Hi, we sell FPV gear to hobby pilots and small survey outfits, and they keep asking for something we don't have: a ready-to-fly fixed-wing FPV drone that one person can carry to a field and fly a long way. I want 6,000 a year, made for us under contract and sold under our name. Landed cost should stay under €450 with battery and autopilot. Most of that is electronics, so go easy on the tooling.

Span is 1 m, and mass is 1,100 g with its battery. On top of that comes 300 g of customer payload, in a space of at least 50 × 55 × 45 mm, and adding it mustn't mean moving the battery. I want 45 minutes in the air from a 14.8 V pack at an average draw of 120 W. Ordinary chargers with XT60 and JST-XH plugs must fit. It's thrown by hand and comes down on grass, so expect clumsy landings with knocks up to 10 g. It has to stay in one piece and under control in a 100 km/h dive. It should come apart without tools, with no piece longer than 750 mm. It will live in sun and on damp grass, but nobody flies it in rain.

It must take the autopilot we already buy, 95 × 45 × 31 mm, plus an airspeed sensor, a satellite receiver with compass, 2.4 GHz control, 900 MHz telemetry and a 19 mm camera with 5.8 GHz video. The contract maker is a general consumer-goods firm. It has machining, casting, sheet metal, woodwork, composites, printing, board assembly and all the usual plastics and foam processes, in house or an hour's drive away.

The designer's answer:

**What the dive and the clock ask for**

Stations below are measured back from the nose, heights up from the ground line.

At 100 km/h the dynamic pressure is ½ × 1.225 × 27.8² = 473 Pa. A 1 m wing with a 169 mm root chord has about 0.153 m². With a lift coefficient of 1.2, a full pull-up gives 473 × 0.153 × 1.2 = 87 N, which sizes the wing joint.

45 minutes at 120 W is 90 Wh. Eight 18650 cells, four in series and two in parallel, hold 8 × 3.6 V × 3.5 Ah = 100.8 Wh and weigh 392 g. With 3 Ah cells they would hold 86.4 Wh, which falls short. Twelve of those would cover it easily, but at 552 g they take half the mass target.

**Pusher, long nose, V-tail**

A propeller in front would spoil the camera's view and the airspeed reading, and would meet the ground first. So the motor goes behind the fuselage.

A flying wing has fewer pieces, but pack, payload and autopilot in a row take 74 + 66 + 95 = 235 mm, far more than the 169 mm chord. A fuselage gives that length, and the battery in its nose balances the motor. The cells sit about 196 mm ahead of the balance point (392 g × 196 mm = 77 kg mm). The payload bay is centred 38 mm behind the root leading edge, close to the estimated balance point at 44 mm, so 300 g hardly shifts it.

A cross tail needs the same four servos as a V-tail but one more panel. The V also keeps its panels up out of the grass.

**Foam shells round a plywood ladder**

Composite shells would be light, but hand lay-up of 6,000 sets breaks the cost. A 1 mm ASA shell weighs 1.07 kg/m². A 3.4 mm wall of EPP foam at 150 g a litre weighs 0.51 kg/m² and springs back after a knock. I use that firm grade as ribbed shells. Thick mouldings in a much lighter grade could save mass, but would hold thin edges and plywood slots less well.

The fuselage is two halves joined on the centreline, with ribs inside and a 2 mm square carbon rod along each wall. Concentrated loads go to plywood: a 1.5 mm tray under battery and payload, two side plates at the wing, a deck for the autopilot and a 3 mm firewall.

A 2 mm plywood bar stops the pack in a nose-down landing. At 10 g the cells push with 0.392 × 98 = 38 N. If the stiff cells bear at the pack's edges, the bar's 12 mm deep middle sees about 40 MPa. An even spread would nearly double that, about what thin birch plywood breaks at. The bar must therefore go to 3 mm, which more than halves the stress, and then be tested.

**Wings that come off at the field**

Each wing panel carries about 38 N of the 87 N, centred 230 mm outside its side plate: 8.7 N m. The joiner is a carbon tube of 7.9 mm outside and 6 mm inside, with a section modulus of 32 mm³, so it sees about 270 MPa. Aluminium of that size would be near yield.

The joiner slides into a 10 mm carbon tube in each wing. Jaws on a nylon root fitting take the twist, and its clip takes the pull. The barb is square-backed, so a pull cannot cam it out; a finger under the main hatch frees it. The tails slide on 3 mm carbon stubs and are kept by magnets, with a three-pin plug that mates as they go on.

**Four servos, four rods**

Full dynamic pressure over a 254 × 30 mm aileron is 3.6 N, or 54 N mm at the hinge. A 9 g servo rated at 70 N mm, with a 16 mm arm and about 21 mm at the horn, gives 70 × 21 / 16 = 92 N mm. Its 27° gives 20° at the surface. The ruddervators need about 17 N mm.

The hinges are adhesive film 0.05 mm thick along the top, over a V-groove. It seals the gap, and needs no pins set in foam.

**Motor, propeller and current**

A 2216 motor turns a 203 mm propeller of 127 mm pitch directly. It is rated for 30 A. A 9 inch propeller of the same pitch at the same speed would ask (9/8)⁴ = 1.6 times the power. The speed controller takes 40 A, but the pack gives only 2 × 10 = 20 A, so the autopilot throttles the motor back at 20 A.

The motor sits on a 2 mm aluminium cross, which spreads its holes to a 24 mm square on the firewall. The propeller is a bought folding one: its two nylon blades hinge on an aluminium yoke, 21 mm off the axis, and trail when the motor stops.

**Air, leads and the compass**

Air enters by the nose grille, passes the pack and the speed controller, and leaves through the belly at station 400. Heavy leads run beside the payload.

The servos can draw 4 × 0.7 = 2.8 A at stall. The speed controller's 3 A regulator has only 0.2 A over that, so the stall current is to be measured, and a stronger regulator chosen if it is higher. The autopilot has its own 5 V converter, and the accessories have a third behind a fuse.

The satellite receiver sits on the back behind the wing, under open sky. The main hatch therefore has a tongue at the rear instead of magnets. The nearest magnets are then the tails', about 93 mm from the compass.

**Tooling that 6,000 a year can carry**

- **Steam moulding:** all the EPP shells, panels and hatches. Pockets in the wings open downward, so they draw with the mould.
- **Laser cutting:** the plywood and the motor cross, with no tooling. The plywood is then to be varnished, edges too, except where it is glued.
- **Vacuum forming:** the belly skid and leading-edge guards, in thin ASA, which stands sun. At 0.4 to 0.5 mm over such lengths they would be hard to fill by injection, and the forming tools are cheap.
- **Injection moulding:** nose cap, exhaust grille, hatch grips, root fittings and horns.
- **Powder printing:** the pitot post, with its hollow body and clamp.
- **Bought:** motor, propeller, servos, radios, carbon and connectors.

**Putting it together and getting back in**

Tray, deck with side plates, firewall and battery stop go into the right half, and the left half closes over them. Nose cap and skid follow from outside, then most of the electronics through the hatches. The motor is plugged in through the open back before the tail saddle is glued on. Tails and wings go on next, then battery, hatches and propeller.

Later, the speed controller lifts out through the deck once the autopilot is off, the motor has been unscrewed and unplugged, and the glue under the controller is cut. The video transmitter comes out with its belly plate.

**Check against the brief**

The lighter foam called for below and the 3 mm battery bar are not yet in the model that follows, and hold up its release.

- Span: met, 1,000 mm.
- Mass 1,100 g: missed. I estimate about 1,294 g, still to be weighed. The shells must lose that 194 g through lighter foam; its grade and wall are to be worked out, and its hold on thin edges and plywood slots tested.
- Payload: met for size, 56 × 66 × 50 mm, and the battery stays put. It must go in before the wing joiner, which crosses above it.
- 45 minutes at 120 W: to be tested. With 3 Ah cells, 86.4 / 120 would be 43 minutes, with no reserve. The 3.5 Ah cells give 100.8 / 120, or 50 minutes by their rating. At this draw, some 4 A a cell, they yield less, so the time and what is left for landing are to be tested. They give about 10 A each at most, so the autopilot holds the pack to 20 A.
- Chargers: met, XT60 and a five-way XH plug.
- Hand launch: to be tested. At about 1.59 kg the stall is near 42 km/h, so it needs a firm throw and power right after it. The propeller passes the throwing hand, so the autopilot is set to hold the motor still until the throw is sensed and the hand is clear; the delay, and the climb on 20 A, are to be tested.
- Landings and 10 g knocks: to be tested, with the battery bar at 3 mm, since at 2 mm it could break. A rigid blade that stopped upright would reach about 28 mm below the ground line and could strike. The blades therefore fold back when the motor brakes, and the speed controller's brake is switched on for it. Whether they fold in time is to be tested; with the motor running they can still strike, so the autopilot must stop it before touchdown.
- 100 km/h dive: the servos hold by calculation, 92 against 54 N mm. The joiner isn't shown to hold until its maker's bending strength is set against the 270 MPa; flutter, the foam joints and the tails' magnets are to be tested.
- Apart without tools: met; the longest piece is the fuselage with propeller, 678 mm with the blades swung out. From station 666, hinged 21 mm off the axis, they trail to 666 + 102 − 21 = 747 mm; hinged at 15 mm they would reach 753 mm. Foam tolerance could use up the 3 mm left, so it is best packed with the blades swung out.
- Sun and damp: to be tested. The air openings are unsealed, and bare plywood would take up the damp, so it needs the varnish, which the model doesn't show yet. A UV-stable foam grade and a coating for the power board are still to be specified.
- Autopilot and radios: all fit, the 45 mm wide autopilot between side plates 60 mm apart. The compass must be tested at full current, since the motor leads pass below it.
- Cost: not costed, so €450 landed isn't shown; parts, labour, tools and freight are to be priced before release. Formed skins, laser-cut plywood and the V-tail serve it.

The pack has no cut-out, since a trip would take the controls with it. Only pulling its plug isolates the motor fully. A short circuit is left unguarded, and a fuse well above 20 A has to be worked out.

design.py (build123d, millimetres) builds the pieces and their assembly, and ends with product, the parts list, where each made piece names the folder of its shop programs. Part 1 of 4:

FILE: design.py
"""A 1 m foam drone with a shoulder wing, a V-tail and a pusher propeller.

x runs out along the left wing, y back from the nose, z up from the belly skid.
"""
from functools import cache
from math import atan2, cos, degrees, hypot, radians, sin, tan

from build123d import *


WALL = 3.4
LINE_W, LINE_DEEP = 1.2, 0.3  # moulded panel lines
LEAD_IN, FLARE = 0.5, 1  # on what is plugged in, and on the mouths of slots in the foam
PLY, THIN_PLY = 2, 1.5  # plywood inside the fuselage

# ---- Fuselage. Rows: station, belly, back, half width, half width at the shoulder, rounding of the chine
FUSELAGE = [(26, 8.5, 75.5, 54, 47, 12), (48, 5.5, 81, 54.5, 48, 14), (100, 2.5, 90, 55.5, 48, 16), (170, 2.5, 94, 52, 47.5, 15),
            (225, 4.5, 96.5, 49.5, 46, 12), (285, 6.5, 99, 47, 44, 9), (335, 10.5, 101.5, 45.5, 43, 8), (400, 23, 104, 44, 42, 9),
            (450, 33.5, 103.5, 42.5, 41, 10), (500, 41, 103, 40.5, 39.5, 10), (550, 47, 102.5, 38, 37, 10), (630, 54, 102, 35, 34.5, 10)]
SHOULDER_R = 8
TAIL_END = [(616, 50), (631, 106)]  # the raked rear face
TAIL_CHAMFER = [(38, 616), (24, 630)]
SIDE_LINE = [(113, 16), (122, 30), (139, 41), (164, 47), (219, 53), (279, 53), (330, 50)]  # round the hand grip
FRAMES = (66, 112, 152, 192, 234, 258, 303, 335, 375, 418, 465)  # ribs round the floor and the sides
BAY_FRONT, BAY_REAR = (45, 45), (27, 608)  # half width between the frames, and station
BAY_FLOOR = [(45, 14), (307, 14), (400, 34), (450, 44), (520, 54.5), (608, 62)]  # top of the frames
FLOOR_Z = BAY_FLOOR[0][1]
TRAY_TOP = FLOOR_Z + THIN_PLY
NOSE_WAY = [(47, FLOOR_Z + 0.5), (49, 19), (48, 45), (42, 68)]  # half section of the way through the nose
PEGS = [(60, 77), (393, 27.5), (449, 97.5)]  # on the seam
PEG_D, PEG_L = 4, 3
LONGERON, LONGERON_ENDS = 2, [(48.4, 96, 57), (30.2, 600, 84)]  # square carbon rod along the wall
HATCH_CUT = [(69, 92), (93, 68), (186, 85), (197, 86), (215, 86), (215, 110), (69, 110)]
HATCH_WAY = (36.5, 89, 197)  # half width, from, to
HATCH_LEDGE = (28, 76, 72)  # half width, front and height of the step under the hatch's nose
HATCH_ROOM, SENSOR_PAD = (89.5, 197), (12, 122, 158, 86)  # from, to; half width, from, to, underside
CENTRE_Y, CENTRE_Z, CENTRE_X = (215, 401), 90.5, 30  # cut-out for the wing seats and the main hatch
MAIN_WAY = (CENTRE_X + THIN_PLY, 236, 396)
MAIN_ROOM, MAIN_NOTCHES = (236, 376), [(274, 310, 103.5), (310, 344, 100.5)]  # from, to; notches for joiner and clips, and for the leads
MAIN_TONGUE = (26, 5, 5)  # holds the hatch's rear end, where magnets would turn the compass; the hatch slides forward once the front one is off
GAP = 0.2  # round a hatch
CARRIER = (48, 11, PLY)  # plywood strip with two hatch magnets
CARRIERS = [(82.5, HATCH_LEDGE[2]), (206, HATCH_CUT[3][1]), (226, CENTRE_Z)]  # station, top
MAGNET_D, MAGNET_T, MAGNET_X = 6, 2, 18
GRIP_AT = [(206, 95), (387, 103.5)]
GRIP = [(-8, 0), (8, 0), (6, 11), (-1, 13), (-4, 9)]
GRIP_W, GRIP_WEB, GRIP_FOOT = 7, 1.6, (12, 5)
EXHAUST_Y, EXHAUST_X, EXHAUST_Z, EXHAUST_H = (400, 412), 30.5, 29, 3
RAMP_X, RAMP_DEEP = 29.5, (3.5, 0.8)  # trough behind the exhaust
WELL = [(26.5, 526.5), (26.5, 550), (23.5, 575), (16.5, 604)]  # floor of the video transmitter's well in the rear belly
WELL_Z, WELL_SLOPE, WELL_FLARE, WELL_EXIT = 49.5, 5, (8, -2, -8), 22
WELL_RIM = (34, 525, 8)  # half width, front, and radius of the front corners
BELLY_PLATE, BELLY_PLATE_Y, BELLY_SCREWS = (24, 48), 565, 37
VTX, BELLY_FRAME_T, PILOT_HOLE = (16, 25, 7), 5, 1.3

# ---- Nose cap. Half sections (x, z) at its front and rear stations
CAP_Y = (0, 48)
CAP_FRONT = [(47, 14), (56.5, 19), (55, 32), (51, 48), (47.5, 60), (44, 67.5)]
CAP_REAR = [(49, 5), (58, 13), (56, 34), (54, 50), (51, 72), (46.5, 82)]
CAP_FACE = [(0, 90), (0, 65), (15, 51), (15, 0)]  # the hood overhangs the camera
CAP_RIM = [(37, 0), (37, 9), (46, 13), (45, 34), (35, 50), (28, 63), (28.5, 71), (35, 77), (35, 90)]
CAP_WALL, CAP_R, SPIGOT_Y = 1.1, 4, 22
CAP_BEAD = (16.5, 0.4, 1)  # along the crease in each flank: where it starts, and its radius there and at the rim
CHIN_Y, CHIN_X, CHIN_Z = 10, 45, 12.5
VANES, VANE_PITCH, VANE_TOP = 8, 12.5, 30
CAMERA, CAMERA_Z, CAMERA_Y, LENS_D = 19, 43, (18, 32), 14
INSERT_L = 13  # foam collar round the camera

# ---- Belly skid
SKID_T, RIB_R, RIB_H = 0.4, 3, 2.1  # formed from 0.5 sheet
SKID = [(37, 37), (45.5, 50), (45.5, 210), (42, 327)]
SKID_NOTCH, SKID_CORNER = 323, 5  # middle of the hollow rear edge, and radius of its corners
PIP_Y, PIP_R, PIP_H = 317, 2.5, 1
RIBS = [(0, 48, 82), (0, 86, 168), (0, 172, 240), (0, 244, 313), (11.5, 84, 134), (11.5, 154, 204), (11.5, 225, 275),
        (21, 99, 149), (21, 169, 219), (21, 240, 290), (31, 113, 163), (31, 175, 213)]  # x, from, to
RUNNER, RUNNER_R, TOE_H = (32.5, 224, 311), (5.5, 8), 2  # teardrops; their heels lie behind the balance point, and it stands on them

# ---- Wing. Rows: x, leading edge, height of the nose and thickness above the flat underside
ROOT_X, TIP_X, TE_Y, TE_T = 56, 441, 400, 3  # trailing edge 3 thick
WING_Z, ANHEDRAL = CENTRE_Z, 0.8
WING = [(56, 231, 7, 22.5), (167, 232.5, 6.5, 22), (250, 234, 5.5, 21.5), (289, 237, 4.5, 20.5), (332, 244, 3.5, 19),
        (366, 251, 3, 17.5), (410, 264, 2.5, 15.5), (441, 275, 2.5, 13.5)]
KNEE, KNEE_T = 38, (12.5, 8.5)  # the straight wedge ahead of the trailing edge; thickness at root and tip
DROOP_X, DROOP_Z, DROOP = 446, 82.5, 19
WING_TIP = [(443, 276.5, 3, 16.5), (446, 279, 3, 17), (451, 283, 2.5, 13.5), (488, 315, 2, 8), (494, 324, 2, 6.5),
            (498, 338, 2, 5.5), (500, 356, 1.5, 4)]
MARKER = [(446.5, 288), (491, 329), (495.5, 397), (446.5, 398)]  # self-adhesive film, red left and green right
FILM = 0.1
SPAR_Y, SPAR_Z, SPAR_D, SPAR_END = 281, 99, 10, 297
JOINER_D, JOINER_L, JOINER_STOP = 8, 300, 10  # an offcut glued into each wing tube keeps the joiner in the middle
REAR_SPAR_Y, REAR_SPAR_UP, REAR_SPAR_D, REAR_SPAR_END = 349, 5.5, 4, 394
SPAR_SLOTS, REAR_SLOTS = (81, 88), (90, 100)  # first place and pitch of the slots under the spars, which also vent the wing
PANEL_NOSE, PANEL_LEDGE = 8, 2  # the glued panel that closes the wing's underside
PANEL = [(411.8, 272), (417, 290), (433, 292), (435, 360.5), (178, 360.5), (178, 374), (ROOT_X, 374)]  # its outline, from the leading edge's outer end
WING_RIBS = (96.7, 155, 213.4, 298.7, 345, 392.3)
AILERON_X, AILERON_Y = (183, 437), 370
HINGE_GAP, HINGE_BEVEL, END_GAP = 1, (5.5, 2), 1
TAPE_W, TAPE_T, TAPE_SINK = 14, 0.05, 0.1
STRIP, STRIP_X, STRIP_Y = 2, (194, 428), 381
GUARD_X, GUARD_BACK, GUARD_SLANT, GUARD_T = 289, 17, 12, 0.5  # formed from 0.6 sheet
WING_SERVO, WING_HORN = (231, 316.5), (250.5, STRIP_Y)
ARM_RECESS_X, ARM_RECESS = (237, 253), [(273, -1), (286, 4), (308, 11), (323, 11), (329, -1)]
DRIVER_GROOVE = 277
LEAD_Y, LEAD_W, LEAD_DEEP = 329, 2.4, 5
PLUG_POCKET, PLUG_PITCH = (95, 319, 338, 8), 12  # outer end, from, to, depth
TOP_LINES = [[(70, 358), (72, 288), (98, 263), (264, 263), (213, 358), (70, 358)],
             [(235, 358), (285, 265), (398, 286), (409, 314), (388, 356), (235, 358)],
             [(411, 262), (419, 289), (434, 294), (445, 274)], [(434, 294), (436, 362)]]
TOP_RING = (392, 310, 6)
UNDER_LINES = [[(350, 293), (400, 293), (400, 324), (350, 324), (350, 293)], [(350, 324), (337, 339), (233, 338), (217, 329)]]

# ---- Wing seats and root fittings
FENCE, FENCE_T = [(243, 105), (257, 116.5), (277, 119), (303, 120), (336, 119), (348, 106), (348, 100), (243, 100)], 4
FENCE_R, FENCE_LINE = 2, [(249, 107), (257, 112.5), (275, 115.3), (296, 116.3)]
POD, POD_X = [(260, 108), (274, 114), (300, 114), (340, 110), (340, 100), (260, 100)], 49
SEAT_ROOM = (253, 376)  # from, to
LAMP, LAMP_AT = (12, 17, 3.5), (41, 287)
LAMP_WAY = (40, 287, 294)  # half width, from, to: the lamp's plug drops through the seat and the fuselage's back
FITTING_Y, FITTING_X, FITTING_WEB, FITTING_T = (269, 346), (50, 65), 2, 1.3
CLIP_Y, CLIP_T, CLIP_W, CLIP_BARB = 299, 2.2, 7, 1.4
CLIP_NOSE, CLIP_PLAY, CLIP_DRAFT = 12, 0.15, 0.3  # the barb's back is square; a finger under the main hatch presses the nose forward to free the wing
ROOT_MAGNET_Y = 312
ROOT_WAY = (321, 336, 94, 100)  # for the plugs

# ---- V-tail, in the panel's own frame. Rows: span, leading edge, trailing edge, thickness
TAIL_AT, TAIL_ANGLE, TAIL_SWEEP = (31, 104), 38, 10
TAIL_TE, TAIL_SPAN = 621, 137
TAIL = [(0, 478, TAIL_TE, 15), (TAIL_SPAN, 574, TAIL_TE + TAIL_SPAN * tan(radians(TAIL_SWEEP)), 9.5),
        (142, 578, 642, 9), (147, 592, 635, 7.5), (151, 610, 626, 4)]
TAIL_KNEE, TAIL_KNEE_T = 30, 8
FLAP_X, FLAP_CHORD = (2, 130), 24
TAIL_SERVO, TAIL_HORN_X = (19.5, 561.5, -2.6), 31
STUB_D, STUB_IN, STUBS = 3, 27, [(527, 42), (583, 132)]  # station and reach of the stub spars
SOCKET_D, SOCKET_L = 4, 28  # carbon tubes in the saddle
TAIL_MAGNET_Y = 513
TAIL_LINES = [[(128, 587), (128, 606)], [(44, 516), (44, 596)], [(132, 576), (134, 640)]]  # on both faces
TAIL_TOP_LINES, TAIL_UNDER_LINES = [[(8, 503), (128, 587)], [(30, 506), (30, 594)]], [[(8, 523), (24, 530), (38, 540), (128, 587)]]
TAIL_TROUGH = (36, 511, 558, 9, 1)  # under the tail, ahead of the servo's arm: span, from, to, width, depth
STUB_PINS, STUB_PIN_D = (62, 92, 122), 2  # holes of the pins that carry the rear stub in the mould
SADDLE_Z = 98
SADDLE = [(454, SADDLE_Z), (454, 101), (472, 104), (497, 114), (592, 114), (625, 103), (625, SADDLE_Z)]
SADDLE_KEEL, KEEL_T = [(12, 81.5), (28, 94), (28, SADDLE_Z)], SOCKET_D + 2 * WALL  # half outline of the rib round each pair of sockets
SADDLE_NOTCH, SADDLE_ROOM, SADDLE_TUNNEL = (11, 460, 500), (20, 110.5), 4.5  # half widths, stations and height
TAIL_PLUG_Y, TAIL_LEAD_WAY = 573, (462, 476)
PIN_PITCH, PIN, SOCKET_DEEP = 2.54, (0.64, 6), 8.5  # three-pin header and its socket, which mate as a tail slides on
PLUG_SLOT, PLUG_ROOM = (6.6, 1.5), (4.5, 12)  # the slot for the header's solder ends, and the span of the pocket behind it
GPS_Z, GPS_TOP = 103, 115.5
GPS_BASE, GPS_CROWN = (30, 402, 453), (18, 405, 445)
GPS_Y, GPS_BOARD, GPS_PATCH, GPS_DEEP, GPS_WAY = 425, 28, 25, 7.5, 21

# ---- Servo (9 g class, 23 x 12, spline 4.8) and linkages (M2, ball 4.8)
SERVO_L, SERVO_W, SERVO_UP, SERVO_DOWN, SERVO_AXIS = 22.8, 12.2, 6.8, 15.9, 6.1
SERVO_EARS, SERVO_EAR_T, SERVO_BOSS, SERVO_BOSS_H, SPLINE_D = 32.3, 2.5, 11.6, 4, 4.8
ARM_Z, ARM_T, ARM_BALL, ARM_WIRE = 13.5, 1.5, 16, 13
HORN_BASE, HORN_T, HORN_ROOT, HORN_HOLE, HORN_SCREW = (12, 13, 1.2), 2, 3, (9, 12), (3.6, 4)
HORN_GRIP, BACKING_T, BACKING_BOSS = 3.6, 2, 3.6
BALL_D, BALL_L, LINK_L, LINK_GRIP, ROD_D = 4.8, 5.4, 14, 8, 2
WIRE_D, WIRE_R, WIRE_TOE, WIRE_END = 1.2, 1.8, 5, 13  # the toe ends the Z-bend in the servo's arm
STOPPER_D, STOPPER_L, STOPPER_HOLE = 5, 6, 2
CONNECTOR = (22, 4.5, 8)  # mated three-pin servo plug and socket, 2.54 pitch
THROW, WING_SERVO_THROW, TAIL_SERVO_THROW = 20, 27, 30

MOTOR_Y, MOTOR_Z = 617, 74
BELL_D, BELL_L, BASE_D, BASE_T, STATOR_D, STATOR_L, SHAFT_D = 28, 35, 26, 4, 22, 16, 4
MOTOR_HOLES = [(9.5, 0), (-9.5, 0), (0, 8), (0, -8)]
PHASE_X, PHASE_PITCH = -14.5, 2.4
MOTOR_BEARING = (8, 3)
PROP_SEAT, STUD_D, STUD_L = 44, 5, 17
CROSS_T, CROSS_PITCH, CROSS_HUB, CROSS_ARM = 2, 24, 26, 8
FIREWALL, FIREWALL_WAY, KEEPER_W = (52, 33, 3), 17, 9
BULLET, BULLET_Y, BULLET_PITCH = (5.5, 22), 562, 7  # mated 3.5 mm plugs in the phase leads
PROP_D, PROP_PITCH, HUB_D, HUB_L, HUB_BORE = 203, 127, 14, 9, 5.1
BLADE = [(26, 12, 4), (32, 19, 3), (38, 22, 2.5), (45, 21, 2.2), (62, 17.5, 1.9), (80, 13, 1.6),
         (94, 9, 1.3), (PROP_D / 2, 6, 1.2)]  # radius, chord, thickness
BLADE_Z, BLADE_STEEPEST, BLADE_EDGE = 5.3, 32, 0.5  # the trailing edge is the thinnest that the mould fills
BLADE_CREST, BLADE_CAMBER = 0.3, 0.75  # place of the thickest point on the chord, and the share of the thickness on the cambered side
PROP_ANGLE = -12
YOKE_X, YOKE_T, BLADE_EYE, BLADE_PIN = 21, 2, (7, 5), 3  # the blades' hinges: distance off the axis, cheeks, diameter and width of the eye, pin; so far out, the folded blades keep the fuselage under 750

# ---- Pitot mast
PITOT_AT, PITOT_TILT, PITOT_D, PITOT_L = (137, 121), 6, 4, 86
POST_Y, POST_W, POST_Z, POST_WALL = (137, 154), 14.5, (92.5, 118.5), 1.4
POST_FIN, POST_SCREW, BARREL_D, BARREL_L = (126, 5), (131, 113), 7.5, 17
STATIC_HOLES = (20, 0.8)  # distance from the tip, diameter
HOSE_D, HOSE_BORE, NIPPLE_D, STATIC_AT, STATIC_ANGLE = 3.4, 2, 2.3, -7, 50
HOSE_LOOPS = [[(1, 156, 124.5), (1.8, 165, 134), (1.8, 155, 145.5), (3.2, 144.5, 138)],
              [(-1.6, 145, 140.5), (-1.6, 155, 145.5), (-2.2, 166, 136), (-3.8, 156.5, 126)]]
TIE_AT = (0.1, 155, 145.5)
SENSOR, SENSOR_NIPPLES = (20, 22, 6), [(3.8, 142), (-3.8, 150)]

# ---- Equipment
TRAY_X, TRAY_Y = 28, (52, 307)
TRAY_WINDOWS = [(12, 59, 108), (19.5, 116, 148), (12, 156, 188), (19.5, 196, 230), (12, 239, 299)]  # half width, from, to; the rails are broad under the battery plug
TRAY_KEYS, KEY_DEEP = (FRAMES[1], FRAMES[4]), 3  # shoulders on these frames locate it by notches in its edges
HOOK_PAD, HOOK_X = (16, 50, 2), 20
STOP_Y, STOP_X, STOP_Z = 40, 51.5, (20, 42)  # the bar ahead of the battery, let into the nose
STOP_HORNS, STOP_NOTCH_Z = (22, 33, 49), 32  # they reach the upper cells; the camera passes between them
PAYLOAD, PAYLOAD_Y = (2 * TRAY_X, 66, 50), 269  # the room for it, on the balance point; it goes in before the wing joiner
PAYLOAD_STOP, STOP_TAB, STOP_PITCH = (48, 14), 10, 28
CELL_D, CELL_L, CELL_PITCH, CELL_BUTTON = 18.4, 65, 18.5, (6.6, 1.2)
NICKEL_T, NICKEL_W, TERMINAL_W, TAP_W, FOLD_L, TAB_R = 0.2, 9, 16, 4, 9, 1
PAPER_T, PAPER_W, CELL_RING = 0.5, 11, (17, 9, 0.3)
SLEEVE_T, WRAP_T, WRAP_MOUTH, PACK_PAD = 0.15, 0.1, 22, (20, 50, 4)
BALANCE_PLUG, BALANCE_PITCH = (14.8, 5.7, 7.5), 2.5  # JST XH, five ways
STRAP_W, STRAP_T, STRAP_Y = 16, 1, 99
BOARD, BOARD_Y, BOARD_HOLES, STANDOFF = (60, 54, 1.6), 200, ((26.5, -16), 23.5), 6  # on the board, x points forward and y to the left
XT60_AT, XT60_PITCH, XT60 = [(11, -16), (11, 16)], 7.2, (15.6, 8, 16)  # from the battery, to the speed controller; both under the front hatch
PILOT_PORT, AUX_PORTS = (-15, 18), [(-26.5, y) for y in (20, 12, 4, -4, -12, -20)]  # left light and wing, camera, transmitter, right wing and light
SIDE_PLATE, PLATE_ARM = (256, 346, 40, 106.5), (396, 53.5)  # from, to, bottom, top; end and top of the arm that carries the deck
PLATE_PEGS, PLATE_BOSS = [(261, 44), (372, 44)], 9
DECK_Z, DECK_TABS, TAB_L, DECK_RAIL = 48, (311, 387), 14, 5
PILOT, PILOT_Y, CUBE, PAD_T = (45, 95, 16), 350, (38, 38, 15), 3
SIGNAL_PLUG, SERVO_PLUG = (8, 4, 7), (2.5, 8, 13)
SIGNAL_PORTS = [(12, -40), (-12, -40), (15, 22), (-15, 22), (-5, 22), (5, 22)]
PORT_DEEP, PLUG_GRIP = 3, 0.04
SERVO_PORTS = [(x, 39) for x in (-12, -6, 0, 6, 12)]
ESC, ESC_AT = (27, 55, 11), (8, 351)  # under the deck, in the air that goes to the exhaust
RADIO, RADIO_AT = (13, 57, 26), (440, 70)
RECEIVER, RECEIVER_AT = (13, 22, 6), (20, 410)
BUTTON, BUTTON_AT, BUTTON_CAP = (12, 12, 7), (33.5, 366, 55), 7  # in the left wall, under the wing

SIDES = {"left": 1, "right": -1}
ON_FLOOR = (Align.CENTER, Align.CENTER, Align.MIN)


# ======== Helpers

def fair(rows, at):
    """The row at a station, on smooth curves that pass through the rows and never overshoot them."""
    k = min(max(sum(r[0] <= at for r in rows) - 1, 0), len(rows) - 2)
    step = rows[k + 1][0] - rows[k][0]
    t, row = (at - rows[k][0]) / step, [at]
    for i in range(1, len(rows[0])):
        rates = [(b[i] - a[i]) / (b[0] - a[0]) for a, b in zip(rows, rows[1:])]
        slopes = [rates[0], *(2 * p * q / (p + q) if p * q > 0 else 0 for p, q in zip(rates, rates[1:])), rates[-1]]
        row.append((1 + 2 * t) * (1 - t) ** 2 * rows[k][i] + t * (1 - t) ** 2 * step * slopes[k]
                   + t * t * (3 - 2 * t) * rows[k + 1][i] + t * t * (t - 1) * step * slopes[k + 1])
    return row


def between(a, b, at):
    """The value at a station on the straight line through two (station, value) points."""
    return a[1] + (b[1] - a[1]) * (at - a[0]) / (b[0] - a[0])


def spaced(first, last, count):
    return [first + (last - first) * k / (count - 1) for k in range(count)]


def both_sides(half):
    return [*half, *((-x, y) for x, y in reversed(half))]


def block(x0, x1, y0, y1, z0, z1):
    return Solid.make_box(x1 - x0, y1 - y0, z1 - z0, Plane((x0, y0, z0)))


def rod(a, b, d):
    way = Vector(b) - Vector(a)
    return Solid.make_cylinder(d / 2, way.length, Plane(a, z_dir=way))


def side_prism(outline, x0, x1):
    """An outline (y, z) drawn out across the aircraft."""
    return Solid.extrude(Face(Wire.make_polygon([(x0, y, z) for y, z in outline])), (x1 - x0, 0, 0))


def plan_prism(outline, z0, z1):
    return Solid.extrude(Face(Wire.make_polygon([(x, y, z0) for x, y in outline])), (0, 0, z1 - z0))


def ruled(*outlines):
    return Solid.make_loft([Wire.make_polygon(o) for o in outlines], ruled=True)


def lead_in(x, y0, y1, z0, z1, wider=FLARE, higher=FLARE):
    """The flared mouth, at x, of a slot that runs outward."""
    corners = lambda x, dy, dz: [(x, y0 - dy, z0 - dz), (x, y1 + dy, z0 - dz), (x, y1 + dy, z1 + dz), (x, y0 - dy, z1 + dz)]
    return ruled(corners(x - FLARE, 2 * wider, 2 * higher), corners(x + FLARE, 0, 0))


def bands(lines, width):
    """Narrow bands along lines of points."""
    with BuildSketch() as sketch:
        for line in lines:
            for a, b in zip(line, line[1:]):
                with Locations(Location(((a[0] + b[0]) / 2, (a[1] + b[1]) / 2), degrees(atan2(b[1] - a[1], b[0] - a[0])))):
                    Rectangle(hypot(b[0] - a[0], b[1] - a[1]) + width / 2, width)
    return sketch.sketch


def panel_lines(skin, sketch, way, reach, deep=LINE_DEEP):
    """The tool that sinks a sketch into a skin, from the side that way points to."""
    way = Vector(way)
    return [Solid.extrude(f, way * reach) - Pos(way * -deep) * skin for f in sketch.faces()]


def other_hand(piece):
    with BuildPart() as part:
        add(piece.mirror(Plane.YZ))
    return part.part


# ======== Fuselage

def belly(y):
    return fair(FUSELAGE, y)[1]


def bay_half(y):
    return between(BAY_FRONT[::-1], BAY_REAR[::-1], y)


def fuselage_section(y, low, high, half, shoulder, chine):
    waist, top = Vector(half, y, (low + high) / 2), Vector(shoulder, y, high)
    side = top + (waist - top).normalized() * SHOULDER_R
    curves = [[Vector(half - chine, y, low), Vector(half, y, low), Vector(half, y, low + chine)],
              [Vector(half, y, low + chine), waist, side], [side, top, top - Vector(SHOULDER_R, 0, 0)]]
    curves += [[Vector(-p.X, y, p.Z) for p in reversed(c)] for c in reversed(curves)]
    edges = [Edge.make_bezier(*c) for c in curves]
    return Wire([*edges[:3], Edge.make_line(curves[2][-1], curves[3][0]), *edges[3:], Edge.make_line(curves[5][-1], curves[0][0])])


@cache
def fuselage_skin(inset=0):
    """The fuselage's outside, or with an inset the inside of its wall."""
    rows = [fair(FUSELAGE, y) for y in spaced(FUSELAGE[0][0], FUSELAGE[-1][0], 25)]
    return Solid.make_loft([fuselage_section(y, low + inset, high - inset, half - inset, shoulder - inset, chine - 0.8 * inset)
                            for y, low, high, half, shoulder, chine in rows])


@cache
def cap_body(inset):
    """The nose cap's flanks, top and chin, so far inside its outer face."""
    rims = []
    for y, half in zip(CAP_Y, (CAP_FRONT, CAP_REAR)):
        with BuildSketch(Plane.XZ.offset(-y)) as section:
            Polygon(*both_sides(half), align=None)
            if inset:
                offset(amount=-inset, kind=Kind.INTERSECTION)
            fillet(section.vertices(), CAP_R - inset)
        rims.append(section.sketch.face().outer_wire())
    return Solid.make_loft(rims, ruled=True)


def well_plane():
    """Floor of the well in the rear belly, at the middle of the belly plate; z points into the fuselage."""
    return Pos(0, BELLY_PLATE_Y, well_floor(BELLY_PLATE_Y)) * Rot(WELL_SLOPE, 0, 0)


def longeron_place(side):
    a, b = (Vector(side * x, y, z) for x, y, z in LONGERON_ENDS)
    return Plane(a, x_dir=(b - a).cross(Vector(0, 0, 1)), z_dir=b - a).location, (b - a).length


def ramp_line():
    """Roof of the trough behind the exhaust."""
    ends = (EXHAUST_Y[1], RAMP_DEEP[0]), (WELL[0][1], RAMP_DEEP[1])
    return [(y, belly(y) + between(*ends, y)) for y in spaced(EXHAUST_Y[1] - 1, WELL[0][1] + 2, 5)]


def well_floor(y):
    return WELL_Z + (y - WELL[0][1]) * tan(radians(WELL_SLOPE))


def well_rim():
    half, front, corner = WELL_RIM
    with BuildPart() as rim:
        add(block(-1, half, front, 700, 0, 130))
        fillet(rim.edges().filter_by(Axis.Z).group_by(Axis.Y)[0].sort_by(Axis.X)[-1], corner)
    return rim.part


def bay_outline():
    """The bay from the side: a wall's thickness clear of the nose cap's rim, the ways in the belly and the cut-outs in the back."""
    shaft, well, rear = EXHAUST_Y[0] - WALL, WELL[0][1] - WALL - 1, BAY_REAR[1]
    ramp = [(y, z + WALL + 0.2) for y, z in ramp_line()[:-1]]
    (nose, _), (dip, dip_z), (rise, rise_z), (_, hatch_z) = HATCH_CUT[:4]
    ledge, (centre, gps), saddle = HATCH_LEDGE[2] - PLY - WALL, CENTRE_Y, SADDLE[0][0] - WALL
    floor = [(shaft, 0), (shaft, ramp[0][1]), *ramp, (well, belly(well) + WALL + 1.2), (well, well_floor(well) + WALL), (rear, well_floor(rear) + WALL)]
    roof = [(rear, SADDLE_Z - WALL), (saddle, SADDLE_Z - WALL), (saddle, GPS_Z - WALL), (gps + WALL, GPS_Z - WALL), (gps + WALL, CENTRE_Z - WALL),
            (centre + WALL, CENTRE_Z - WALL), (centre + WALL, hatch_z - WALL), (rise, rise_z - WALL), (dip, dip_z - WALL), (dip - 2, dip_z - WALL),
            (dip - 4, ledge), (nose, ledge), (nose - WALL, ledge + 10), (nose - WALL, 90)]
    return [*floor, *roof, *((y + WALL + 0.6, z) for y, z in reversed(CAP_RIM))]


def bay_ribs():
    """What stands in the bay of the left half: frames, shoulders for the tray, pegs for the side plate, bridges under the magnets, a land for the longeron, and bosses."""
    clear = side_prism([*BAY_FLOOR, (BAY_REAR[1], 120), (BAY_FRONT[1], 120)], -2, 60) & plan_prism([(-2, BAY_FRONT[1]), BAY_FRONT, BAY_REAR, (-2, BAY_REAR[1])], 0, 120)
    place, length = longeron_place(1)
    return [*(block(-2, 60, y - WALL / 2, y + WALL / 2, 0, 120) - clear for y in FRAMES),
            *(block(TRAY_X - KEY_DEEP, 60, y - WALL / 2, y + WALL / 2, 0, TRAY_TOP) for y in TRAY_KEYS),
            *(peg for y, z in PLATE_PEGS for peg in (rod((MAIN_WAY[0], y, z), (60, y, z), PLATE_BOSS), rod((CENTRE_X, y, z), (60, y, z), PEG_D),
                                                     Solid.make_cone(PEG_D / 2, PEG_D / 2 - LEAD_IN, 1.5 * LEAD_IN, Plane((CENTRE_X, y, z), z_dir=(-1, 0, 0))))),
            *(block(-2, 60, y - CARRIER[1] / 2 - WALL, y + CARRIER[1] / 2 + WALL, z - PLY - WALL, 120) for y, z in CARRIERS[1:]),
            place * block(LONGERON / 2, 10, -WALL / 2, WALL / 2, 0, length),
            *(rod((-2, y, z), (60, y, z), PEG_D + 2 * WALL) for y, z in PEGS),
            BUTTON_PLACE * block(-BUTTON[0] / 2 - 1, BUTTON[0] / 2 + 1, -BUTTON[0] / 2 - 1, BUTTON[0] / 2 + 1, BUTTON[2], 20)]


@cache
def fuselage_bay():
    with BuildPart() as bay:
        add(fuselage_skin(WALL) & side_prism(bay_outline(), -1, 60))
        add(bay_ribs(), mode=Mode.SUBTRACT)
    return bay.part


def fuselage_ways():
    """The openings, slots and troughs in the left half."""
    firewall_y, ramp = MOTOR_Y - CROSS_T, ramp_line()
    place, length = longeron_place(1)
    low, high = MOTOR_Z - FIREWALL[1] / 2, MOTOR_Z + FIREWALL[1] / 2
    floor = [(x, y, well_floor(y)) for x, y in [(-20, WELL[0][1]), *WELL, (-20, WELL[-1][1])]]
    nose = [(x, 0, z) for x, z in [(-1, NOSE_WAY[0][1]), *NOSE_WAY, (-1, NOSE_WAY[-1][1])]]
    driver, stop, wall = BOARD_Y - min(BOARD_HOLES[0]), (STOP_Y, STOP_Y + PLY, *STOP_Z), (firewall_y - FIREWALL[2], firewall_y, low, high)
    return [
        Solid.extrude(Face(Wire.make_polygon(nose)), (0, CAP_Y[1] + WALL, 0)),
        block(-1, HATCH_WAY[0], *HATCH_WAY[1:], 55, 110),
        block(-1, HATCH_LEDGE[0], HATCH_LEDGE[1], HATCH_WAY[1], HATCH_LEDGE[2], 110),
        block(-1, MAIN_WAY[0], *MAIN_WAY[1:], 70, 110),
        block(-1, CENTRE_X, driver - 4.5, driver + 4.5, 70, 110),  # a screwdriver reaches the power board's rear screws
        *(block(-1, CARRIER[0] / 2, y - CARRIER[1] / 2, y + CARRIER[1] / 2, z - CARRIER[2], z + 1) for y, z in CARRIERS),
        place * block(-20, LONGERON / 2, -LONGERON / 2, LONGERON / 2, 0, length),
        block(-1, EXHAUST_X, *EXHAUST_Y, 10, 45),
        side_prism([*ramp, (ramp[-1][0], 10), (ramp[0][0], 10)], -1, RAMP_X),
        Solid.extrude(Face(Wire.make_polygon(floor)), WELL_FLARE) & well_rim(),
        block(-1, WELL_EXIT, WELL[-1][1] - 3, 640, 40, belly(MOTOR_Y) + 1),
        well_plane() * block(-1, BELLY_PLATE[0] / 2, -BELLY_PLATE[1] / 2, BELLY_PLATE[1] / 2, -1, 12),
        block(-1, GPS_WAY / 2, GPS_Y - GPS_WAY / 2, GPS_Y + GPS_WAY / 2, 85, 110),
        block(-1, SADDLE_NOTCH[0], *TAIL_LEAD_WAY, 85, 110),
        block(-1, SADDLE_ROOM[0], SADDLE_NOTCH[2] + WALL, BAY_REAR[1] - WALL, 85, 110),  # fingers reach the motor's plugs here, until the saddle is on
        block(-1, SADDLE_KEEL[-1][0], STUBS[0][0] - KEEL_T / 2, STUBS[1][0] + KEEL_T / 2, 85, 110),
        block(-1, FIREWALL[0] / 2, *wall), lead_in(FIREWALL_WAY, *wall, higher=0), lead_in(0, *wall, higher=LEAD_IN),
        block(-1, FIREWALL_WAY, BAY_REAR[1] - 2, 640, low, high),
        block(-1, STOP_X, *stop), lead_in(NOSE_WAY[1][0] - LEAD_IN, *stop),
        lead_in(0, *TRAY_Y, FLOOR_Z, TRAY_TOP, wider=0),
        block(-1, *LAMP_WAY, 80, 110),
        block(-1, MAIN_TONGUE[0] / 2 + GAP, MAIN_WAY[2], CENTRE_Y[1] + MAIN_TONGUE[1], CENTRE_Z, CENTRE_Z + MAIN_TONGUE[2] + GAP),
    ]


@cache
def fuselage_half():
    skin = fuselage_skin()
    with BuildPart() as half:
        add(skin)
        add(side_prism([*CAP_RIM, (0, 90), (0, 0)], -70, 70), mode=Mode.SUBTRACT)
        add(cap_body(CAP_WALL) & side_prism([*CAP_RIM, (SPIGOT_Y, 90), (SPIGOT_Y, 0)], -70, 70))  # spigot for the cap
        add(block(-70, 0, 0, 700, -10, 130), mode=Mode.SUBTRACT)
        add(side_prism(HATCH_CUT, -1, 70), mode=Mode.SUBTRACT)
        add(block(-1, 70, *CENTRE_Y, CENTRE_Z, 130), mode=Mode.SUBTRACT)
        add(block(-1, 70, CENTRE_Y[1], SADDLE[0][0], GPS_Z, 130), mode=Mode.SUBTRACT)
        add(block(-1, 70, SADDLE[0][0], 700, SADDLE_Z, 130), mode=Mode.SUBTRACT)
        add(side_prism([*TAIL_END, (700, TAIL_END[1][1]), (700, TAIL_END[0][1])], -1, 70), mode=Mode.SUBTRACT)
        add(plan_prism([*TAIL_CHAMFER, (TAIL_CHAMFER[0][0], 700)], 0, 130), mode=Mode.SUBTRACT)
        add(panel_lines(skin, Plane.YZ.offset(40) * bands([SIDE_LINE], 2 * LINE_W), (1, 0, 0), 30), mode=Mode.SUBTRACT)
        add(fuselage_bay(), mode=Mode.SUBTRACT)
        add(fuselage_ways(), mode=Mode.SUBTRACT)
    return half.part


BUTTON_PLACE = Plane(BUTTON_AT, x_dir=(0, 1, 0), z_dir=(1, 0, 0)).location


def button_hole():
    return BUTTON_PLACE * rod((0, 0, 0), (0, 0, 15), BUTTON_CAP + 1)


@cache
def make_left_fuselage():
    with BuildPart() as half:
        add(fuselage_half())
        add(button_hole(), mode=Mode.SUBTRACT)
        with BuildSketch(Plane.YZ):
            with Locations(*PEGS):
                Circle(PEG_D / 2)
        extrude(amount=-PEG_L, taper=5)
    return half.part


@cache
def make_right_fuselage():
    with BuildPart() as half:
        add(fuselage_half().mirror(Plane.YZ))
        with BuildSketch(Plane.YZ):
            with Locations(*PEGS):
                Circle(PEG_D / 2)
        extrude(amount=-PEG_L - 0.5, mode=Mode.SUBTRACT)
    return half.part


def cap_room():
    face = [(y + CAP_WALL * (1 if y else 1.4), z) for y, z in CAP_FACE]
    return cap_body(CAP_WALL) & side_prism([*face, (60, 0), (60, 90)], -70, 70)


def make_nose_cap():
    face_y = CAP_FACE[-1][0]

    def tooth(x, wide, low, high, tip_high):
        return ruled([(x - wide / 2, face_y + 0.5, low), (x + wide / 2, face_y + 0.5, low), (x + wide / 2, face_y + 0.5, high), (x - wide / 2, face_y + 0.5, high)],
                     [(x - wide / 2 + 0.2, CHIN_Y, low + 0.2), (x + wide / 2 - 0.2, CHIN_Y, low + 0.2), (x + wide / 2 - 0.2, CHIN_Y, tip_high), (x - wide / 2 + 0.2, CHIN_Y, tip_high)])

    def bead(side):
        front, rear = (Vector(side * x, y, z) for y, (x, z) in zip(CAP_Y, (CAP_FRONT[3], CAP_REAR[3])))
        start, end = (front + (rear - front) * y / CAP_Y[1] for y in (CAP_BEAD[0], CAP_RIM[4][0] + 2))
        return Solid.make_cone(*CAP_BEAD[1:], (end - start).length, Plane(start, z_dir=end - start))

    with BuildPart() as cap:
        add([cap_body(0), bead(1), bead(-1)])
        add(side_prism(CAP_FACE + CAP_RIM, -70, 70), mode=Mode.INTERSECT)
        add(cap_room(), mode=Mode.SUBTRACT)
        add(tooth(0, 2 * CHIN_X, CHIN_Z, CHIN_Z + 1.8, CHIN_Z + 1.6))  # chin
        add([tooth((k - (VANES - 1) / 2) * VANE_PITCH, 2, CHIN_Z + 0.6, VANE_TOP, CHIN_Z + 7) for k in range(VANES)])
        with BuildSketch(Plane.XZ.offset(-face_y - 2 * CAP_WALL)):
            with Locations((0, (FLOOR_Z + 1 + VANE_TOP) / 2)):
                with GridLocations(VANE_PITCH, 0, VANES - 1, 1):
                    RectangleRounded(VANE_PITCH - 3.5, VANE_TOP - FLOOR_Z - 1, 1.5)  # air intake
            with Locations((0, CAMERA_Z)):
                Circle(LENS_D / 2 + 0.5)
        extrude(amount=3 * CAP_WALL, mode=Mode.SUBTRACT)
    return cap.part


def skid_slab(below, y0, y1, half, above=0):
    """A slab under the belly line."""
    lines = [Edge.make_spline([(-half, y, belly(y) + up) for y in spaced(y0, y1, 16)]) for up in (above, -below)]
    ends = [Edge.make_line(lines[0] @ t, lines[1] @ t) for t in (0, 1)]
    return Solid.extrude(Face(Wire([lines[0], ends[1], lines[1], ends[0]])), (2 * half, 0, 0))


def skid_beads(inset):
    """The pip, the ribs and the two runners, so far inside the skid's outer face."""
    beads = [Pos(0, PIP_Y, belly(PIP_Y) - SKID_T - PIP_H + PIP_R) * Rot(90, 0, 0) * Rot(0, 0, 90) * Solid.make_sphere(PIP_R - inset)]
    for x, y0, y1 in RIBS:
        with BuildPart() as rib:
            with BuildSketch():
                SlotOverall(y1 - y0 - 2 * inset, 2 * (RIB_R - inset))
                split(bisect_by=Plane.XZ)
            revolve(axis=Axis.X)
        pitch = degrees(atan2(belly(y1) - belly(y0), y1 - y0))
        z = (belly(y0) + belly(y1)) / 2 - SKID_T - RIB_H + RIB_R
        beads += [Pos(at, (y0 + y1) / 2, z) * Rot(pitch, 0, 0) * Rot(0, 0, 90) * Rot(90, 0, 0) * rib.solid() for at in {x, -x}]
    (x, y0, y1), (toe, heel) = RUNNER, RUNNER_R
    rise = heel - belly(y0) - toe + TOE_H
    with BuildPart() as runner:
        with BuildSketch():
            with BuildLine():
                nose = CenterArc((y0 - y1, 0), toe - inset, 180, -87)
                tail = CenterArc((0, 0), heel - inset, 93, -93)
                ThreePointArc(nose @ 1, ((y0 - y1) / 2, (toe + heel) / 2 + 0.3 - inset), tail @ 0)
                Line(tail @ 1, nose @ 0)
            make_face()
        revolve(axis=Axis.X)
    return [*beads, *(Pos(at, y1, heel) * Rot(degrees(atan2(rise, y1 - y0)), 0, 0) * Rot(0, 0, 90) * Rot(90, 0, 0) * runner.solid() for at in (x, -x))]


def skid_outline():
    with BuildSketch() as outline:
        with BuildLine():
            sides = Polyline(*both_sides(SKID[::-1]))
            ThreePointArc(sides @ 1, (0, SKID_NOTCH), sides @ 0)
        make_face()
        fillet(outline.vertices().group_by(Axis.Y)[-1], SKID_CORNER)
    return outline.sketch


def make_belly_skid():
    y0, y1 = SKID[0][1] - 5, SKID[-1][1] + 12
    with BuildPart() as skid:
        add(skid_slab(SKID_T, y0, y1, 55, above=20))
        add(skid_beads(0))
        add(skid_slab(0, y0 - 1, y1 + 1, 56, above=21), mode=Mode.SUBTRACT)
        add(skid_beads(SKID_T), mode=Mode.SUBTRACT)
        extrude(skid_outline(), amount=30, both=True, mode=Mode.INTERSECT)
    return skid.part


def make_exhaust_grille():
    wide, long, bar = 2 * EXHAUST_X, EXHAUST_Y[1] - EXHAUST_Y[0], 1.4
    with BuildPart() as grille:
        with BuildSketch():
            Rectangle(wide, long)
            with GridLocations((wide - bar) / 4, (long - bar) / 2, 4, 2):
                Rectangle((wide - bar) / 4 - bar, (long - bar) / 2 - bar, mode=Mode.SUBTRACT)
        extrude(amount=EXHAUST_H)
    return grille.part


def make_belly_plate():
    with BuildPart() as plate:
        with BuildSketch():
            RectangleRounded(*BELLY_PLATE, 3.5)
            with GridLocations(0, BELLY_SCREWS, 1, 2):
                Circle(1, mode=Mode.SUBTRACT)
        extrude(amount=PLY)
    return plate.part


def belly_frame_blank():
    with BuildPart() as blank:
        with BuildSketch():
            Rectangle(*BELLY_PLATE)
            Rectangle(VTX[0] + 1, VTX[1] + 1, mode=Mode.SUBTRACT)
        extrude(amount=BELLY_FRAME_T)
    return blank.part


def make_belly_frame():
    """Let into the well's floor; the belly plate is screwed to it, and comes out with the transmitter."""
    with BuildPart() as frame:
        add(belly_frame_blank())
        with GridLocations(0, BELLY_SCREWS, 1, 2):
            Hole(PILOT_HOLE / 2)
    return frame.part


# ======== Hatches

def hatch_fittings(carriers, grip):
    """Pockets for a hatch's magnets, and the slot for its grip."""
    pockets = [rod((way * MAGNET_X, y, z - 1), (way * MAGNET_X, y, z + MAGNET_T), MAGNET_D) for y, z in carriers for way in (1, -1)]
    y, z = grip
    return [*pockets, block(-GRIP_WEB / 2, GRIP_WEB / 2, y - GRIP_FOOT[0] / 2, y + GRIP_FOOT[0] / 2, z - GRIP_FOOT[1], z + 5),
            block(-GRIP_W / 2, GRIP_W / 2, y + GRIP[0][0], y + GRIP[1][0], z, z + 5)]


def front_hatch_cut():
    return [(y - GAP * (y == CENTRE_Y[0]), z) for y, z in HATCH_CUT]


def front_hatch_room(wall=WALL):
    half, y0, y1, low = SENSOR_PAD
    ring = MAGNET_D / 2 + WALL
    rear = [block(*sorted((side * x0, side * x1)), HATCH_ROOM[1] - 1, CENTRE_Y[0] - GAP - WALL, 60, 110)
            for side in SIDES.values() for x0, x1 in ((GRIP_W / 2 + WALL, MAGNET_X - ring), (MAGNET_X + ring, 60))]  # between grip and magnets, and beside them
    return (fuselage_skin(wall) & block(-60, 60, *HATCH_ROOM, 60, 110).fuse(*rear)) - block(-half, half, y0, y1, low, 120)


@cache
def make_front_hatch():
    with BuildPart() as hatch:
        add(side_prism(front_hatch_cut(), -70, 70))
        add(block(GAP - HATCH_LEDGE[0], HATCH_LEDGE[0] - GAP, HATCH_LEDGE[1] + GAP, HATCH_ROOM[0], HATCH_LEDGE[2], 95))  # tongue
        add(fuselage_skin(), mode=Mode.INTERSECT)
        add(front_hatch_room(), mode=Mode.SUBTRACT)
        add(hatch_fittings(CARRIERS[:2], GRIP_AT[0]), mode=Mode.SUBTRACT)
        add([block(-POST_W / 2, POST_W / 2, *POST_Y, POST_Z[0] - 3, 110), block(-POST_FIN[1] / 2, POST_FIN[1] / 2, POST_FIN[0], POST_Y[0], POST_Z[0] - 3, 110),
             block(POST_WALL - POST_W / 2, POST_W / 2 - POST_WALL, POST_Y[0] + POST_WALL, POST_Y[1] - POST_WALL, 80, 110)], mode=Mode.SUBTRACT)
    return hatch.part


def centre_body(x0, x1, gap=0):
    """The black centre section: the fuselage's back with the wing's root section across it."""
    back = fuselage_skin() & block(x0, x1, CENTRE_Y[0] + gap, CENTRE_Y[1] - gap, CENTRE_Z, 130)
    return back + Solid.extrude(Pos(x0 - ROOT_X, 0, 0) * Face(wing_section(*WING[0])), (x1 - x0, 0, 0))


def root_room(x0, x1, y0, y1):
    """A wall's thickness under the back of the centre section."""
    roof = [(y, root_top(y) - WALL * hypot(1, root_top(y + 0.5) - root_top(y - 0.5))) for y in spaced(y0, y1, 15)]
    with BuildPart() as room:
        with BuildSketch(Plane.YZ.offset(x0)):
            with BuildLine():
                Spline(roof)
                Polyline(roof[-1], (y1, CENTRE_Z - 5), (y0, CENTRE_Z - 5), roof[0])
            make_face()
        extrude(amount=x1 - x0, dir=(1, 0, 0))
    return room.part


def main_hatch_rooms():
    half, rib = CENTRE_X - WALL - GAP, GRIP_WEB / 2 + WALL
    beside_grip = [block(*sorted((side * rib, side * half)), MAIN_ROOM[1] + WALL, CENTRE_Y[1] - GAP - WALL, CENTRE_Z - 5, GRIP_AT[1][1] - WALL - 0.5) for side in SIDES.values()]
    return [root_room(-half, half, *MAIN_ROOM), *beside_grip, *(block(-2 * CENTRE_X, 2 * CENTRE_X, y0, y1, CENTRE_Z - 5, high) for y0, y1, high in MAIN_NOTCHES)]


@cache
def make_main_hatch():
    (wide, long, thick), rear = MAIN_TONGUE, CENTRE_Y[1]
    with BuildPart() as hatch:
        add(centre_body(GAP - CENTRE_X, CENTRE_X - GAP, GAP))
        with BuildSketch(Plane.YZ) as tongue:
            with Locations((rear, CENTRE_Z + thick / 2)):
                Rectangle(2 * long, thick)
            chamfer(tongue.vertices().group_by(Axis.X)[-1].sort_by(Axis.Y)[-1], FLARE)
        extrude(amount=wide / 2, both=True)
        add(main_hatch_rooms(), mode=Mode.SUBTRACT)
        add(hatch_fittings(CARRIERS[2:], GRIP_AT[1]), mode=Mode.SUBTRACT)
    return hatch.part


def make_hatch_grip():
    with BuildPart() as grip:
        with BuildSketch(Plane.YZ) as web:
            Polygon(*GRIP, align=None)
            fillet(web.vertices().sort_by(Axis.Y)[2:], 2)
        extrude(web.sketch, amount=GRIP_W / 2, dir=(1, 0, 0), taper=1)
        with BuildSketch(Plane.YZ.offset(GRIP_W / 2)) as hollow:  # for finger and thumb
            add(web.sketch_local)
            offset(amount=-1.3)
        extrude(hollow.sketch, amount=(GRIP_W - GRIP_WEB) / 2, dir=(-1, 0, 0), taper=1, mode=Mode.SUBTRACT)
        mirror(about=Plane.YZ)
        add(block(-GRIP_WEB / 2, GRIP_WEB / 2, -GRIP_FOOT[0] / 2, GRIP_FOOT[0] / 2, -GRIP_FOOT[1], 1))
    return grip.part


@cache
def make_gps_housing():
    with BuildPart() as housing:
        for (half, y0, y1), z in ((GPS_BASE, GPS_Z), (GPS_BASE, GPS_Z + 3), (GPS_CROWN, GPS_TOP)):
            with BuildSketch(Plane.XY.offset(z)):
                with Locations((0, (y0 + y1) / 2)):
                    RectangleRounded(2 * half, y1 - y0, 3)
        loft(ruled=True)
        with Locations((0, GPS_Y, GPS_TOP - GPS_DEEP)):
            Box(GPS_BOARD, GPS_BOARD, GPS_DEEP, align=ON_FLOOR, mode=Mode.SUBTRACT)
            Box(GPS_BOARD - 2 * WALL, GPS_BOARD - 2 * WALL, 2 * GPS_DEEP, mode=Mode.SUBTRACT)
    return housing.part


# ======== Wings

def foil_side(x, nose, crest, knee, tail):
    """One side of a section as (y, z): a round nose, a crest and a straight run from the knee to the tail."""
    run, rise, fall = crest[0] - nose[0], crest[1] - nose[1], (knee[0] - crest[0]) / 3
    slope = (tail[1] - knee[1]) / (tail[0] - knee[0])
    curves = [[nose, (nose[0], nose[1] + 0.5 * rise), (nose[0] + 0.4 * run, crest[1]), crest],
              [crest, (crest[0] + fall, crest[1]), (knee[0] - fall, knee[1] - fall * slope), knee]]
    return [*(Edge.make_bezier(*(Vector(x, *p) for p in c)) for c in curves), Edge.make_line((x, *knee), (x, *tail))]


def foil(top, under):
    return Wire([*top, Edge.make_line(top[-1] @ 1, under[-1] @ 1), *reversed(under)])


def wing_under(x):
    if x <= TIP_X:
        return WING_Z - (x - ROOT_X) * tan(radians(ANHEDRAL))
    if x < DROOP_X:
        return between((TIP_X, wing_under(TIP_X)), (DROOP_X, DROOP_Z), x)
    return DROOP_Z - (x - DROOP_X) * tan(radians(DROOP))


def knee_thickness(x):
    return between((ROOT_X, KNEE_T[0]), (TIP_X, KNEE_T[1]), x)


def wing_sides(x, edge, nose, thick):
    low, chord = wing_under(x), TE_Y - edge
    knee_y = TE_Y - min(KNEE, chord / 3)
    knee_t = knee_thickness(x) if x <= TIP_X else TE_T + (thick - TE_T) * 0.55
    return (foil_side(x, (edge, low + nose), (edge + 0.3 * chord, low + thick), (knee_y, low + knee_t), (TE_Y, low + TE_T)),
            foil_side(x, (edge, low + nose), (edge + 0.18 * chord, low), (knee_y, low), (TE_Y, low)))


def wing_section(*row):
    return foil(*wing_sides(*row))

def wing_rows():
    return [fair(WING, x) for x in spaced(ROOT_X, TIP_X, 12)]


@cache
def wing_skin():
    return Solid.make_loft([wing_section(*row) for row in wing_rows()])


def wing_top(x, y):
    """Height of the wedge ahead of the trailing edge."""
    return wing_under(x) + between((TE_Y, TE_T), (TE_Y - KNEE, knee_thickness(x)), y)


def tail_edge(x):
    return TAIL_TE + x * tan(radians(TAIL_SWEEP))


def tail_top(x, y):
    return between((tail_edge(x), TE_T / 2), (tail_edge(x) - TAIL_KNEE, TAIL_KNEE_T / 2), y)


class Flap:
    """A control surface: its ends, hinge line, trailing edge and two faces, in its panel's frame."""

    def __init__(self, ends, hinge, edge, top, under, horn_x, horn_back):
        self.ends, self.hinge, self.edge, self.top, self.under = ends, hinge, edge, top, under
        self.a, self.b = (Vector(x, hinge(x), top(x, hinge(x)) - TAPE_SINK) for x in ends)
        self.axis, self.length = (self.b - self.a).normalized(), (self.b - self.a).length
        self.horn = Vector(horn_x, hinge(horn_x) + horn_back, under(horn_x, hinge(horn_x) + horn_back))

    def face(self, height, at):
        """A plane at a point of one face, with x along the hinge and z up."""
        along = Vector(1, self.hinge(at.X + 1) - self.hinge(at.X), 0)
        along += Vector(0, 0, height(at.X + 1, at.Y + along.Y) - height(at.X, at.Y))
        back = Vector(0, 1, height(at.X, at.Y + 1) - height(at.X, at.Y))
        return Plane(at, x_dir=along, z_dir=along.cross(back))

    def tape_plane(self):
        return self.face(self.top, (self.a + self.b) / 2)

    def tape_seat(self):
        return self.tape_plane().location * block(-self.length / 2 - 2, self.length / 2 + 2, -TAPE_W / 2, TAPE_W / 2, 0, 3)

    def body(self):
        outlines = []
        for x in self.ends:
            front, chin, edge = self.hinge(x) + HINGE_GAP / 2, self.hinge(x) + HINGE_BEVEL[1], self.edge(x)
            outlines.append([(x, front, self.top(x, front)), (x, edge, self.top(x, edge)), (x, edge, self.under(x, edge)), (x, chin, self.under(x, chin))])
        return ruled(*outlines) - self.tape_seat()

    def cut_out(self, inner_gap):
        """What the panel loses to it, with the V-groove under the hinge."""
        outlines = []
        for x in (self.ends[0] - inner_gap, self.ends[1] + END_GAP):
            front, chin = self.hinge(x) - HINGE_GAP / 2, self.hinge(x) - HINGE_BEVEL[0]
            high, low = self.top(x, front), self.under(x, chin)
            outlines.append([(x, front, high + 3), (x, front, high - 1), (x, chin - 0.5, low - 0.5), (x, chin - 0.5, low - 3), (x, front + 60, low - 3), (x, front + 60, high + 3)])
        return ruled(*outlines)

    def horn_plane(self, side=1):
        """Under the surface: z points away from it, y forward."""
        plane, flip = self.face(self.under, self.horn), lambda v: Vector(side * v.X, v.Y, v.Z)
        return Plane(flip(plane.origin), x_dir=flip(plane.x_dir) * side, z_dir=-flip(plane.z_dir))

    def horn_seat(self, side):
        """The recess for the horn's backing plate, and the holes for its two bosses."""
        holes = [rod((way * HORN_SCREW[0], -way * HORN_SCREW[1], 1), (way * HORN_SCREW[0], -way * HORN_SCREW[1], -10), BACKING_BOSS) for way in (1, -1)]
        recess = block(-HORN_BASE[0] / 2, HORN_BASE[0] / 2, -HORN_BASE[1] / 2, HORN_BASE[1] / 2, -15, -HORN_GRIP)
        return [self.horn_plane(side).location * cut for cut in (recess, *holes)]


AILERON = Flap(AILERON_X, lambda x: AILERON_Y, lambda x: TE_Y, wing_top, lambda x, y: wing_under(x), WING_HORN[0], WING_HORN[1] - AILERON_Y)
RUDDERVATOR = Flap(FLAP_X, lambda x: tail_edge(x) - FLAP_CHORD, tail_edge, tail_top, lambda x, y: -tail_top(x, y), TAIL_HORN_X, 12)
WING_SERVO_PLANE = Plane((*WING_SERVO, wing_under(WING_SERVO[0]) + SERVO_W / 2), x_dir=(0, 1, 0), z_dir=(1, 0, 0))
TAIL_SERVO_PLANE = Plane(TAIL_SERVO, x_dir=Vector(0, 0, 1).cross(RUDDERVATOR.axis), z_dir=RUDDERVATOR.axis)
PACK_HALF = CELL_L / 2 + NICKEL_T + PAPER_T


def servo_pocket(plane):
    """Open downward; y is up in the servo's frame."""
    front, rear, ear = SERVO_AXIS - SERVO_L, SERVO_AXIS, (SERVO_EARS - SERVO_L) / 2
    low, high = -SERVO_W, SERVO_W / 2
    return [plane.location * cut for cut in (
        block(front, rear, low, high, -SERVO_DOWN, SERVO_UP), block(front - ear, rear + ear, low, high, 0, SERVO_EAR_T),
        block(-SERVO_BOSS + 1, rear, low, high, 0, SERVO_UP + SERVO_BOSS_H + 0.5), block(-6, 6, low, 4.5, 0, ARM_Z + ARM_T + 3))]


def wing_spars():
    """Ends and diameter of the two carbon tubes in a wing."""
    x0, x1 = ROOT_X + FITTING_WEB, REAR_SPAR_END
    return [((x0, SPAR_Y, SPAR_Z), (SPAR_END, SPAR_Y, SPAR_Z), SPAR_D),
            ((x0 + WALL, REAR_SPAR_Y, wing_under(x0 + WALL) + REAR_SPAR_UP), (x1, REAR_SPAR_Y, wing_under(x1) + REAR_SPAR_UP), REAR_SPAR_D)]


def spar_groove(a, b, d):
    """Open downward, with a round floor."""
    a, b = Vector(a), Vector(b)
    across = Plane(a, x_dir=(0, 1, 0), z_dir=b - a)
    with BuildPart() as groove:
        with BuildSketch(across):
            with Locations((0, -10)):
                SlotCenterToCenter(20, d, rotation=90)
        extrude(amount=(b - a).length)
    return groove.part


def wing_pockets():
    """Pockets, grooves and slots that the mould's lower half forms in a wing."""
    low, z = wing_under(WING_SERVO[0]), WING_Z - 5
    with BuildPart() as recess:
        with BuildSketch(Plane.XY.offset(z)):
            with Locations((sum(ARM_RECESS_X) / 2, (ARM_RECESS[0][0] + ARM_RECESS[-1][0]) / 2)):
                RectangleRounded(ARM_RECESS_X[1] - ARM_RECESS_X[0], ARM_RECESS[-1][0] - ARM_RECESS[0][0] - 2, 5)
        extrude(amount=20)
        add(side_prism([(y, low + up) for y, up in ARM_RECESS], 200, 300), mode=Mode.INTERSECT)
    x0, y = ARM_RECESS_X[1] - 1, WING_SERVO[1]
    driver = ruled([(x0, y - 2.5, z), (x0, y + 2.5, z), (x0, y + 2.5, low + 7), (x0, y - 2.5, low + 7)],
                   [(DRIVER_GROOVE, y - 1, z), (DRIVER_GROOVE, y + 1, z), (DRIVER_GROOVE, y + 1, low - 0.5), (DRIVER_GROOVE, y - 1, low - 0.5)])
    end, y0, y1, deep = PLUG_POCKET
    servo_x = WING_SERVO[0] - SERVO_DOWN
    lead_way = WING_SERVO_PLANE.location * block(0, SERVO_AXIS + 7, -SERVO_W, 2, -SERVO_DOWN, 7 - SERVO_DOWN)
    return [recess.part, driver, *servo_pocket(WING_SERVO_PLANE), lead_way,
            plan_prism([(ROOT_X, y0), (end - 4, y0), (end, y0 + 4), (end, y1 - 4), (end - 4, y1), (ROOT_X, y1)], z, WING_Z + deep),
            block(end - 1, servo_x + 3, LEAD_Y - LEAD_W / 2, LEAD_Y + LEAD_W / 2, z, wing_under(end) + LEAD_DEEP),
            *(block(x - 0.8, x + 0.8, SPAR_Y - 4.5, SPAR_Y + 4.5, z, SPAR_Z - 2) for x in (SPAR_SLOTS[0] + k * SPAR_SLOTS[1] for k in range(3))),
            *(block(x - 0.9, x + 0.9, REAR_SPAR_Y - 2.8, REAR_SPAR_Y + 2.8, z - 5, wing_under(x) + REAR_SPAR_UP) for x in (REAR_SLOTS[0] + k * REAR_SLOTS[1] for k in range(4)))]


def panel_outline():
    return [*((x, edge + PANEL_NOSE) for x, edge, *_ in WING if x < PANEL[0][0] - 5), *PANEL]


@cache
def panel_space():
    """The panel's outline, up to a wall's thickness over the wing's underside."""
    return plan_prism(panel_outline(), 70, WING_Z + 6.2) - Pos(0, 0, WALL) * wing_skin()


SERVO_BLOCK = (WING_SERVO[0] - SERVO_DOWN - WALL, ARM_RECESS_X[1] + WALL)  # solid round the servo's pocket


@cache
def wing_rooms():
    """Plan of the rooms between the wing's ribs."""
    def solid(x0, x1, y0, y1):
        with Locations(((x0 + x1) / 2, (y0 + y1) / 2)):
            Rectangle(x1 - x0, y1 - y0, mode=Mode.SUBTRACT)

    lead, tube = LEAD_W / 2 + WALL, SPAR_D / 2 + WALL
    with BuildSketch() as rooms:
        Polygon(*panel_outline(), align=None)
        offset(amount=-PANEL_LEDGE, kind=Kind.INTERSECTION)
        for x in WING_RIBS:
            solid(x - WALL / 2, x + WALL / 2, 200, TE_Y)
        solid(ROOT_X, ROOT_X + FITTING_WEB + WALL, 200, TE_Y)
        solid(ROOT_X, WING_RIBS[0], PLUG_POCKET[1] - WALL, PLUG_POCKET[2] + WALL)
        solid(WING_RIBS[0], WING_RIBS[2], LEAD_Y - lead, LEAD_Y + lead)
        solid(WING_RIBS[2], SERVO_BLOCK[1], SPAR_Y, LEAD_Y + lead)
        solid(WING_RIBS[2], WING_RIBS[3], SPAR_Y - tube, SPAR_Y + tube)
        solid(SERVO_BLOCK[1] - 1, DRIVER_GROOVE - 8, WING_SERVO[1] - 6, WING_SERVO[1] + 6)
    return rooms.sketch
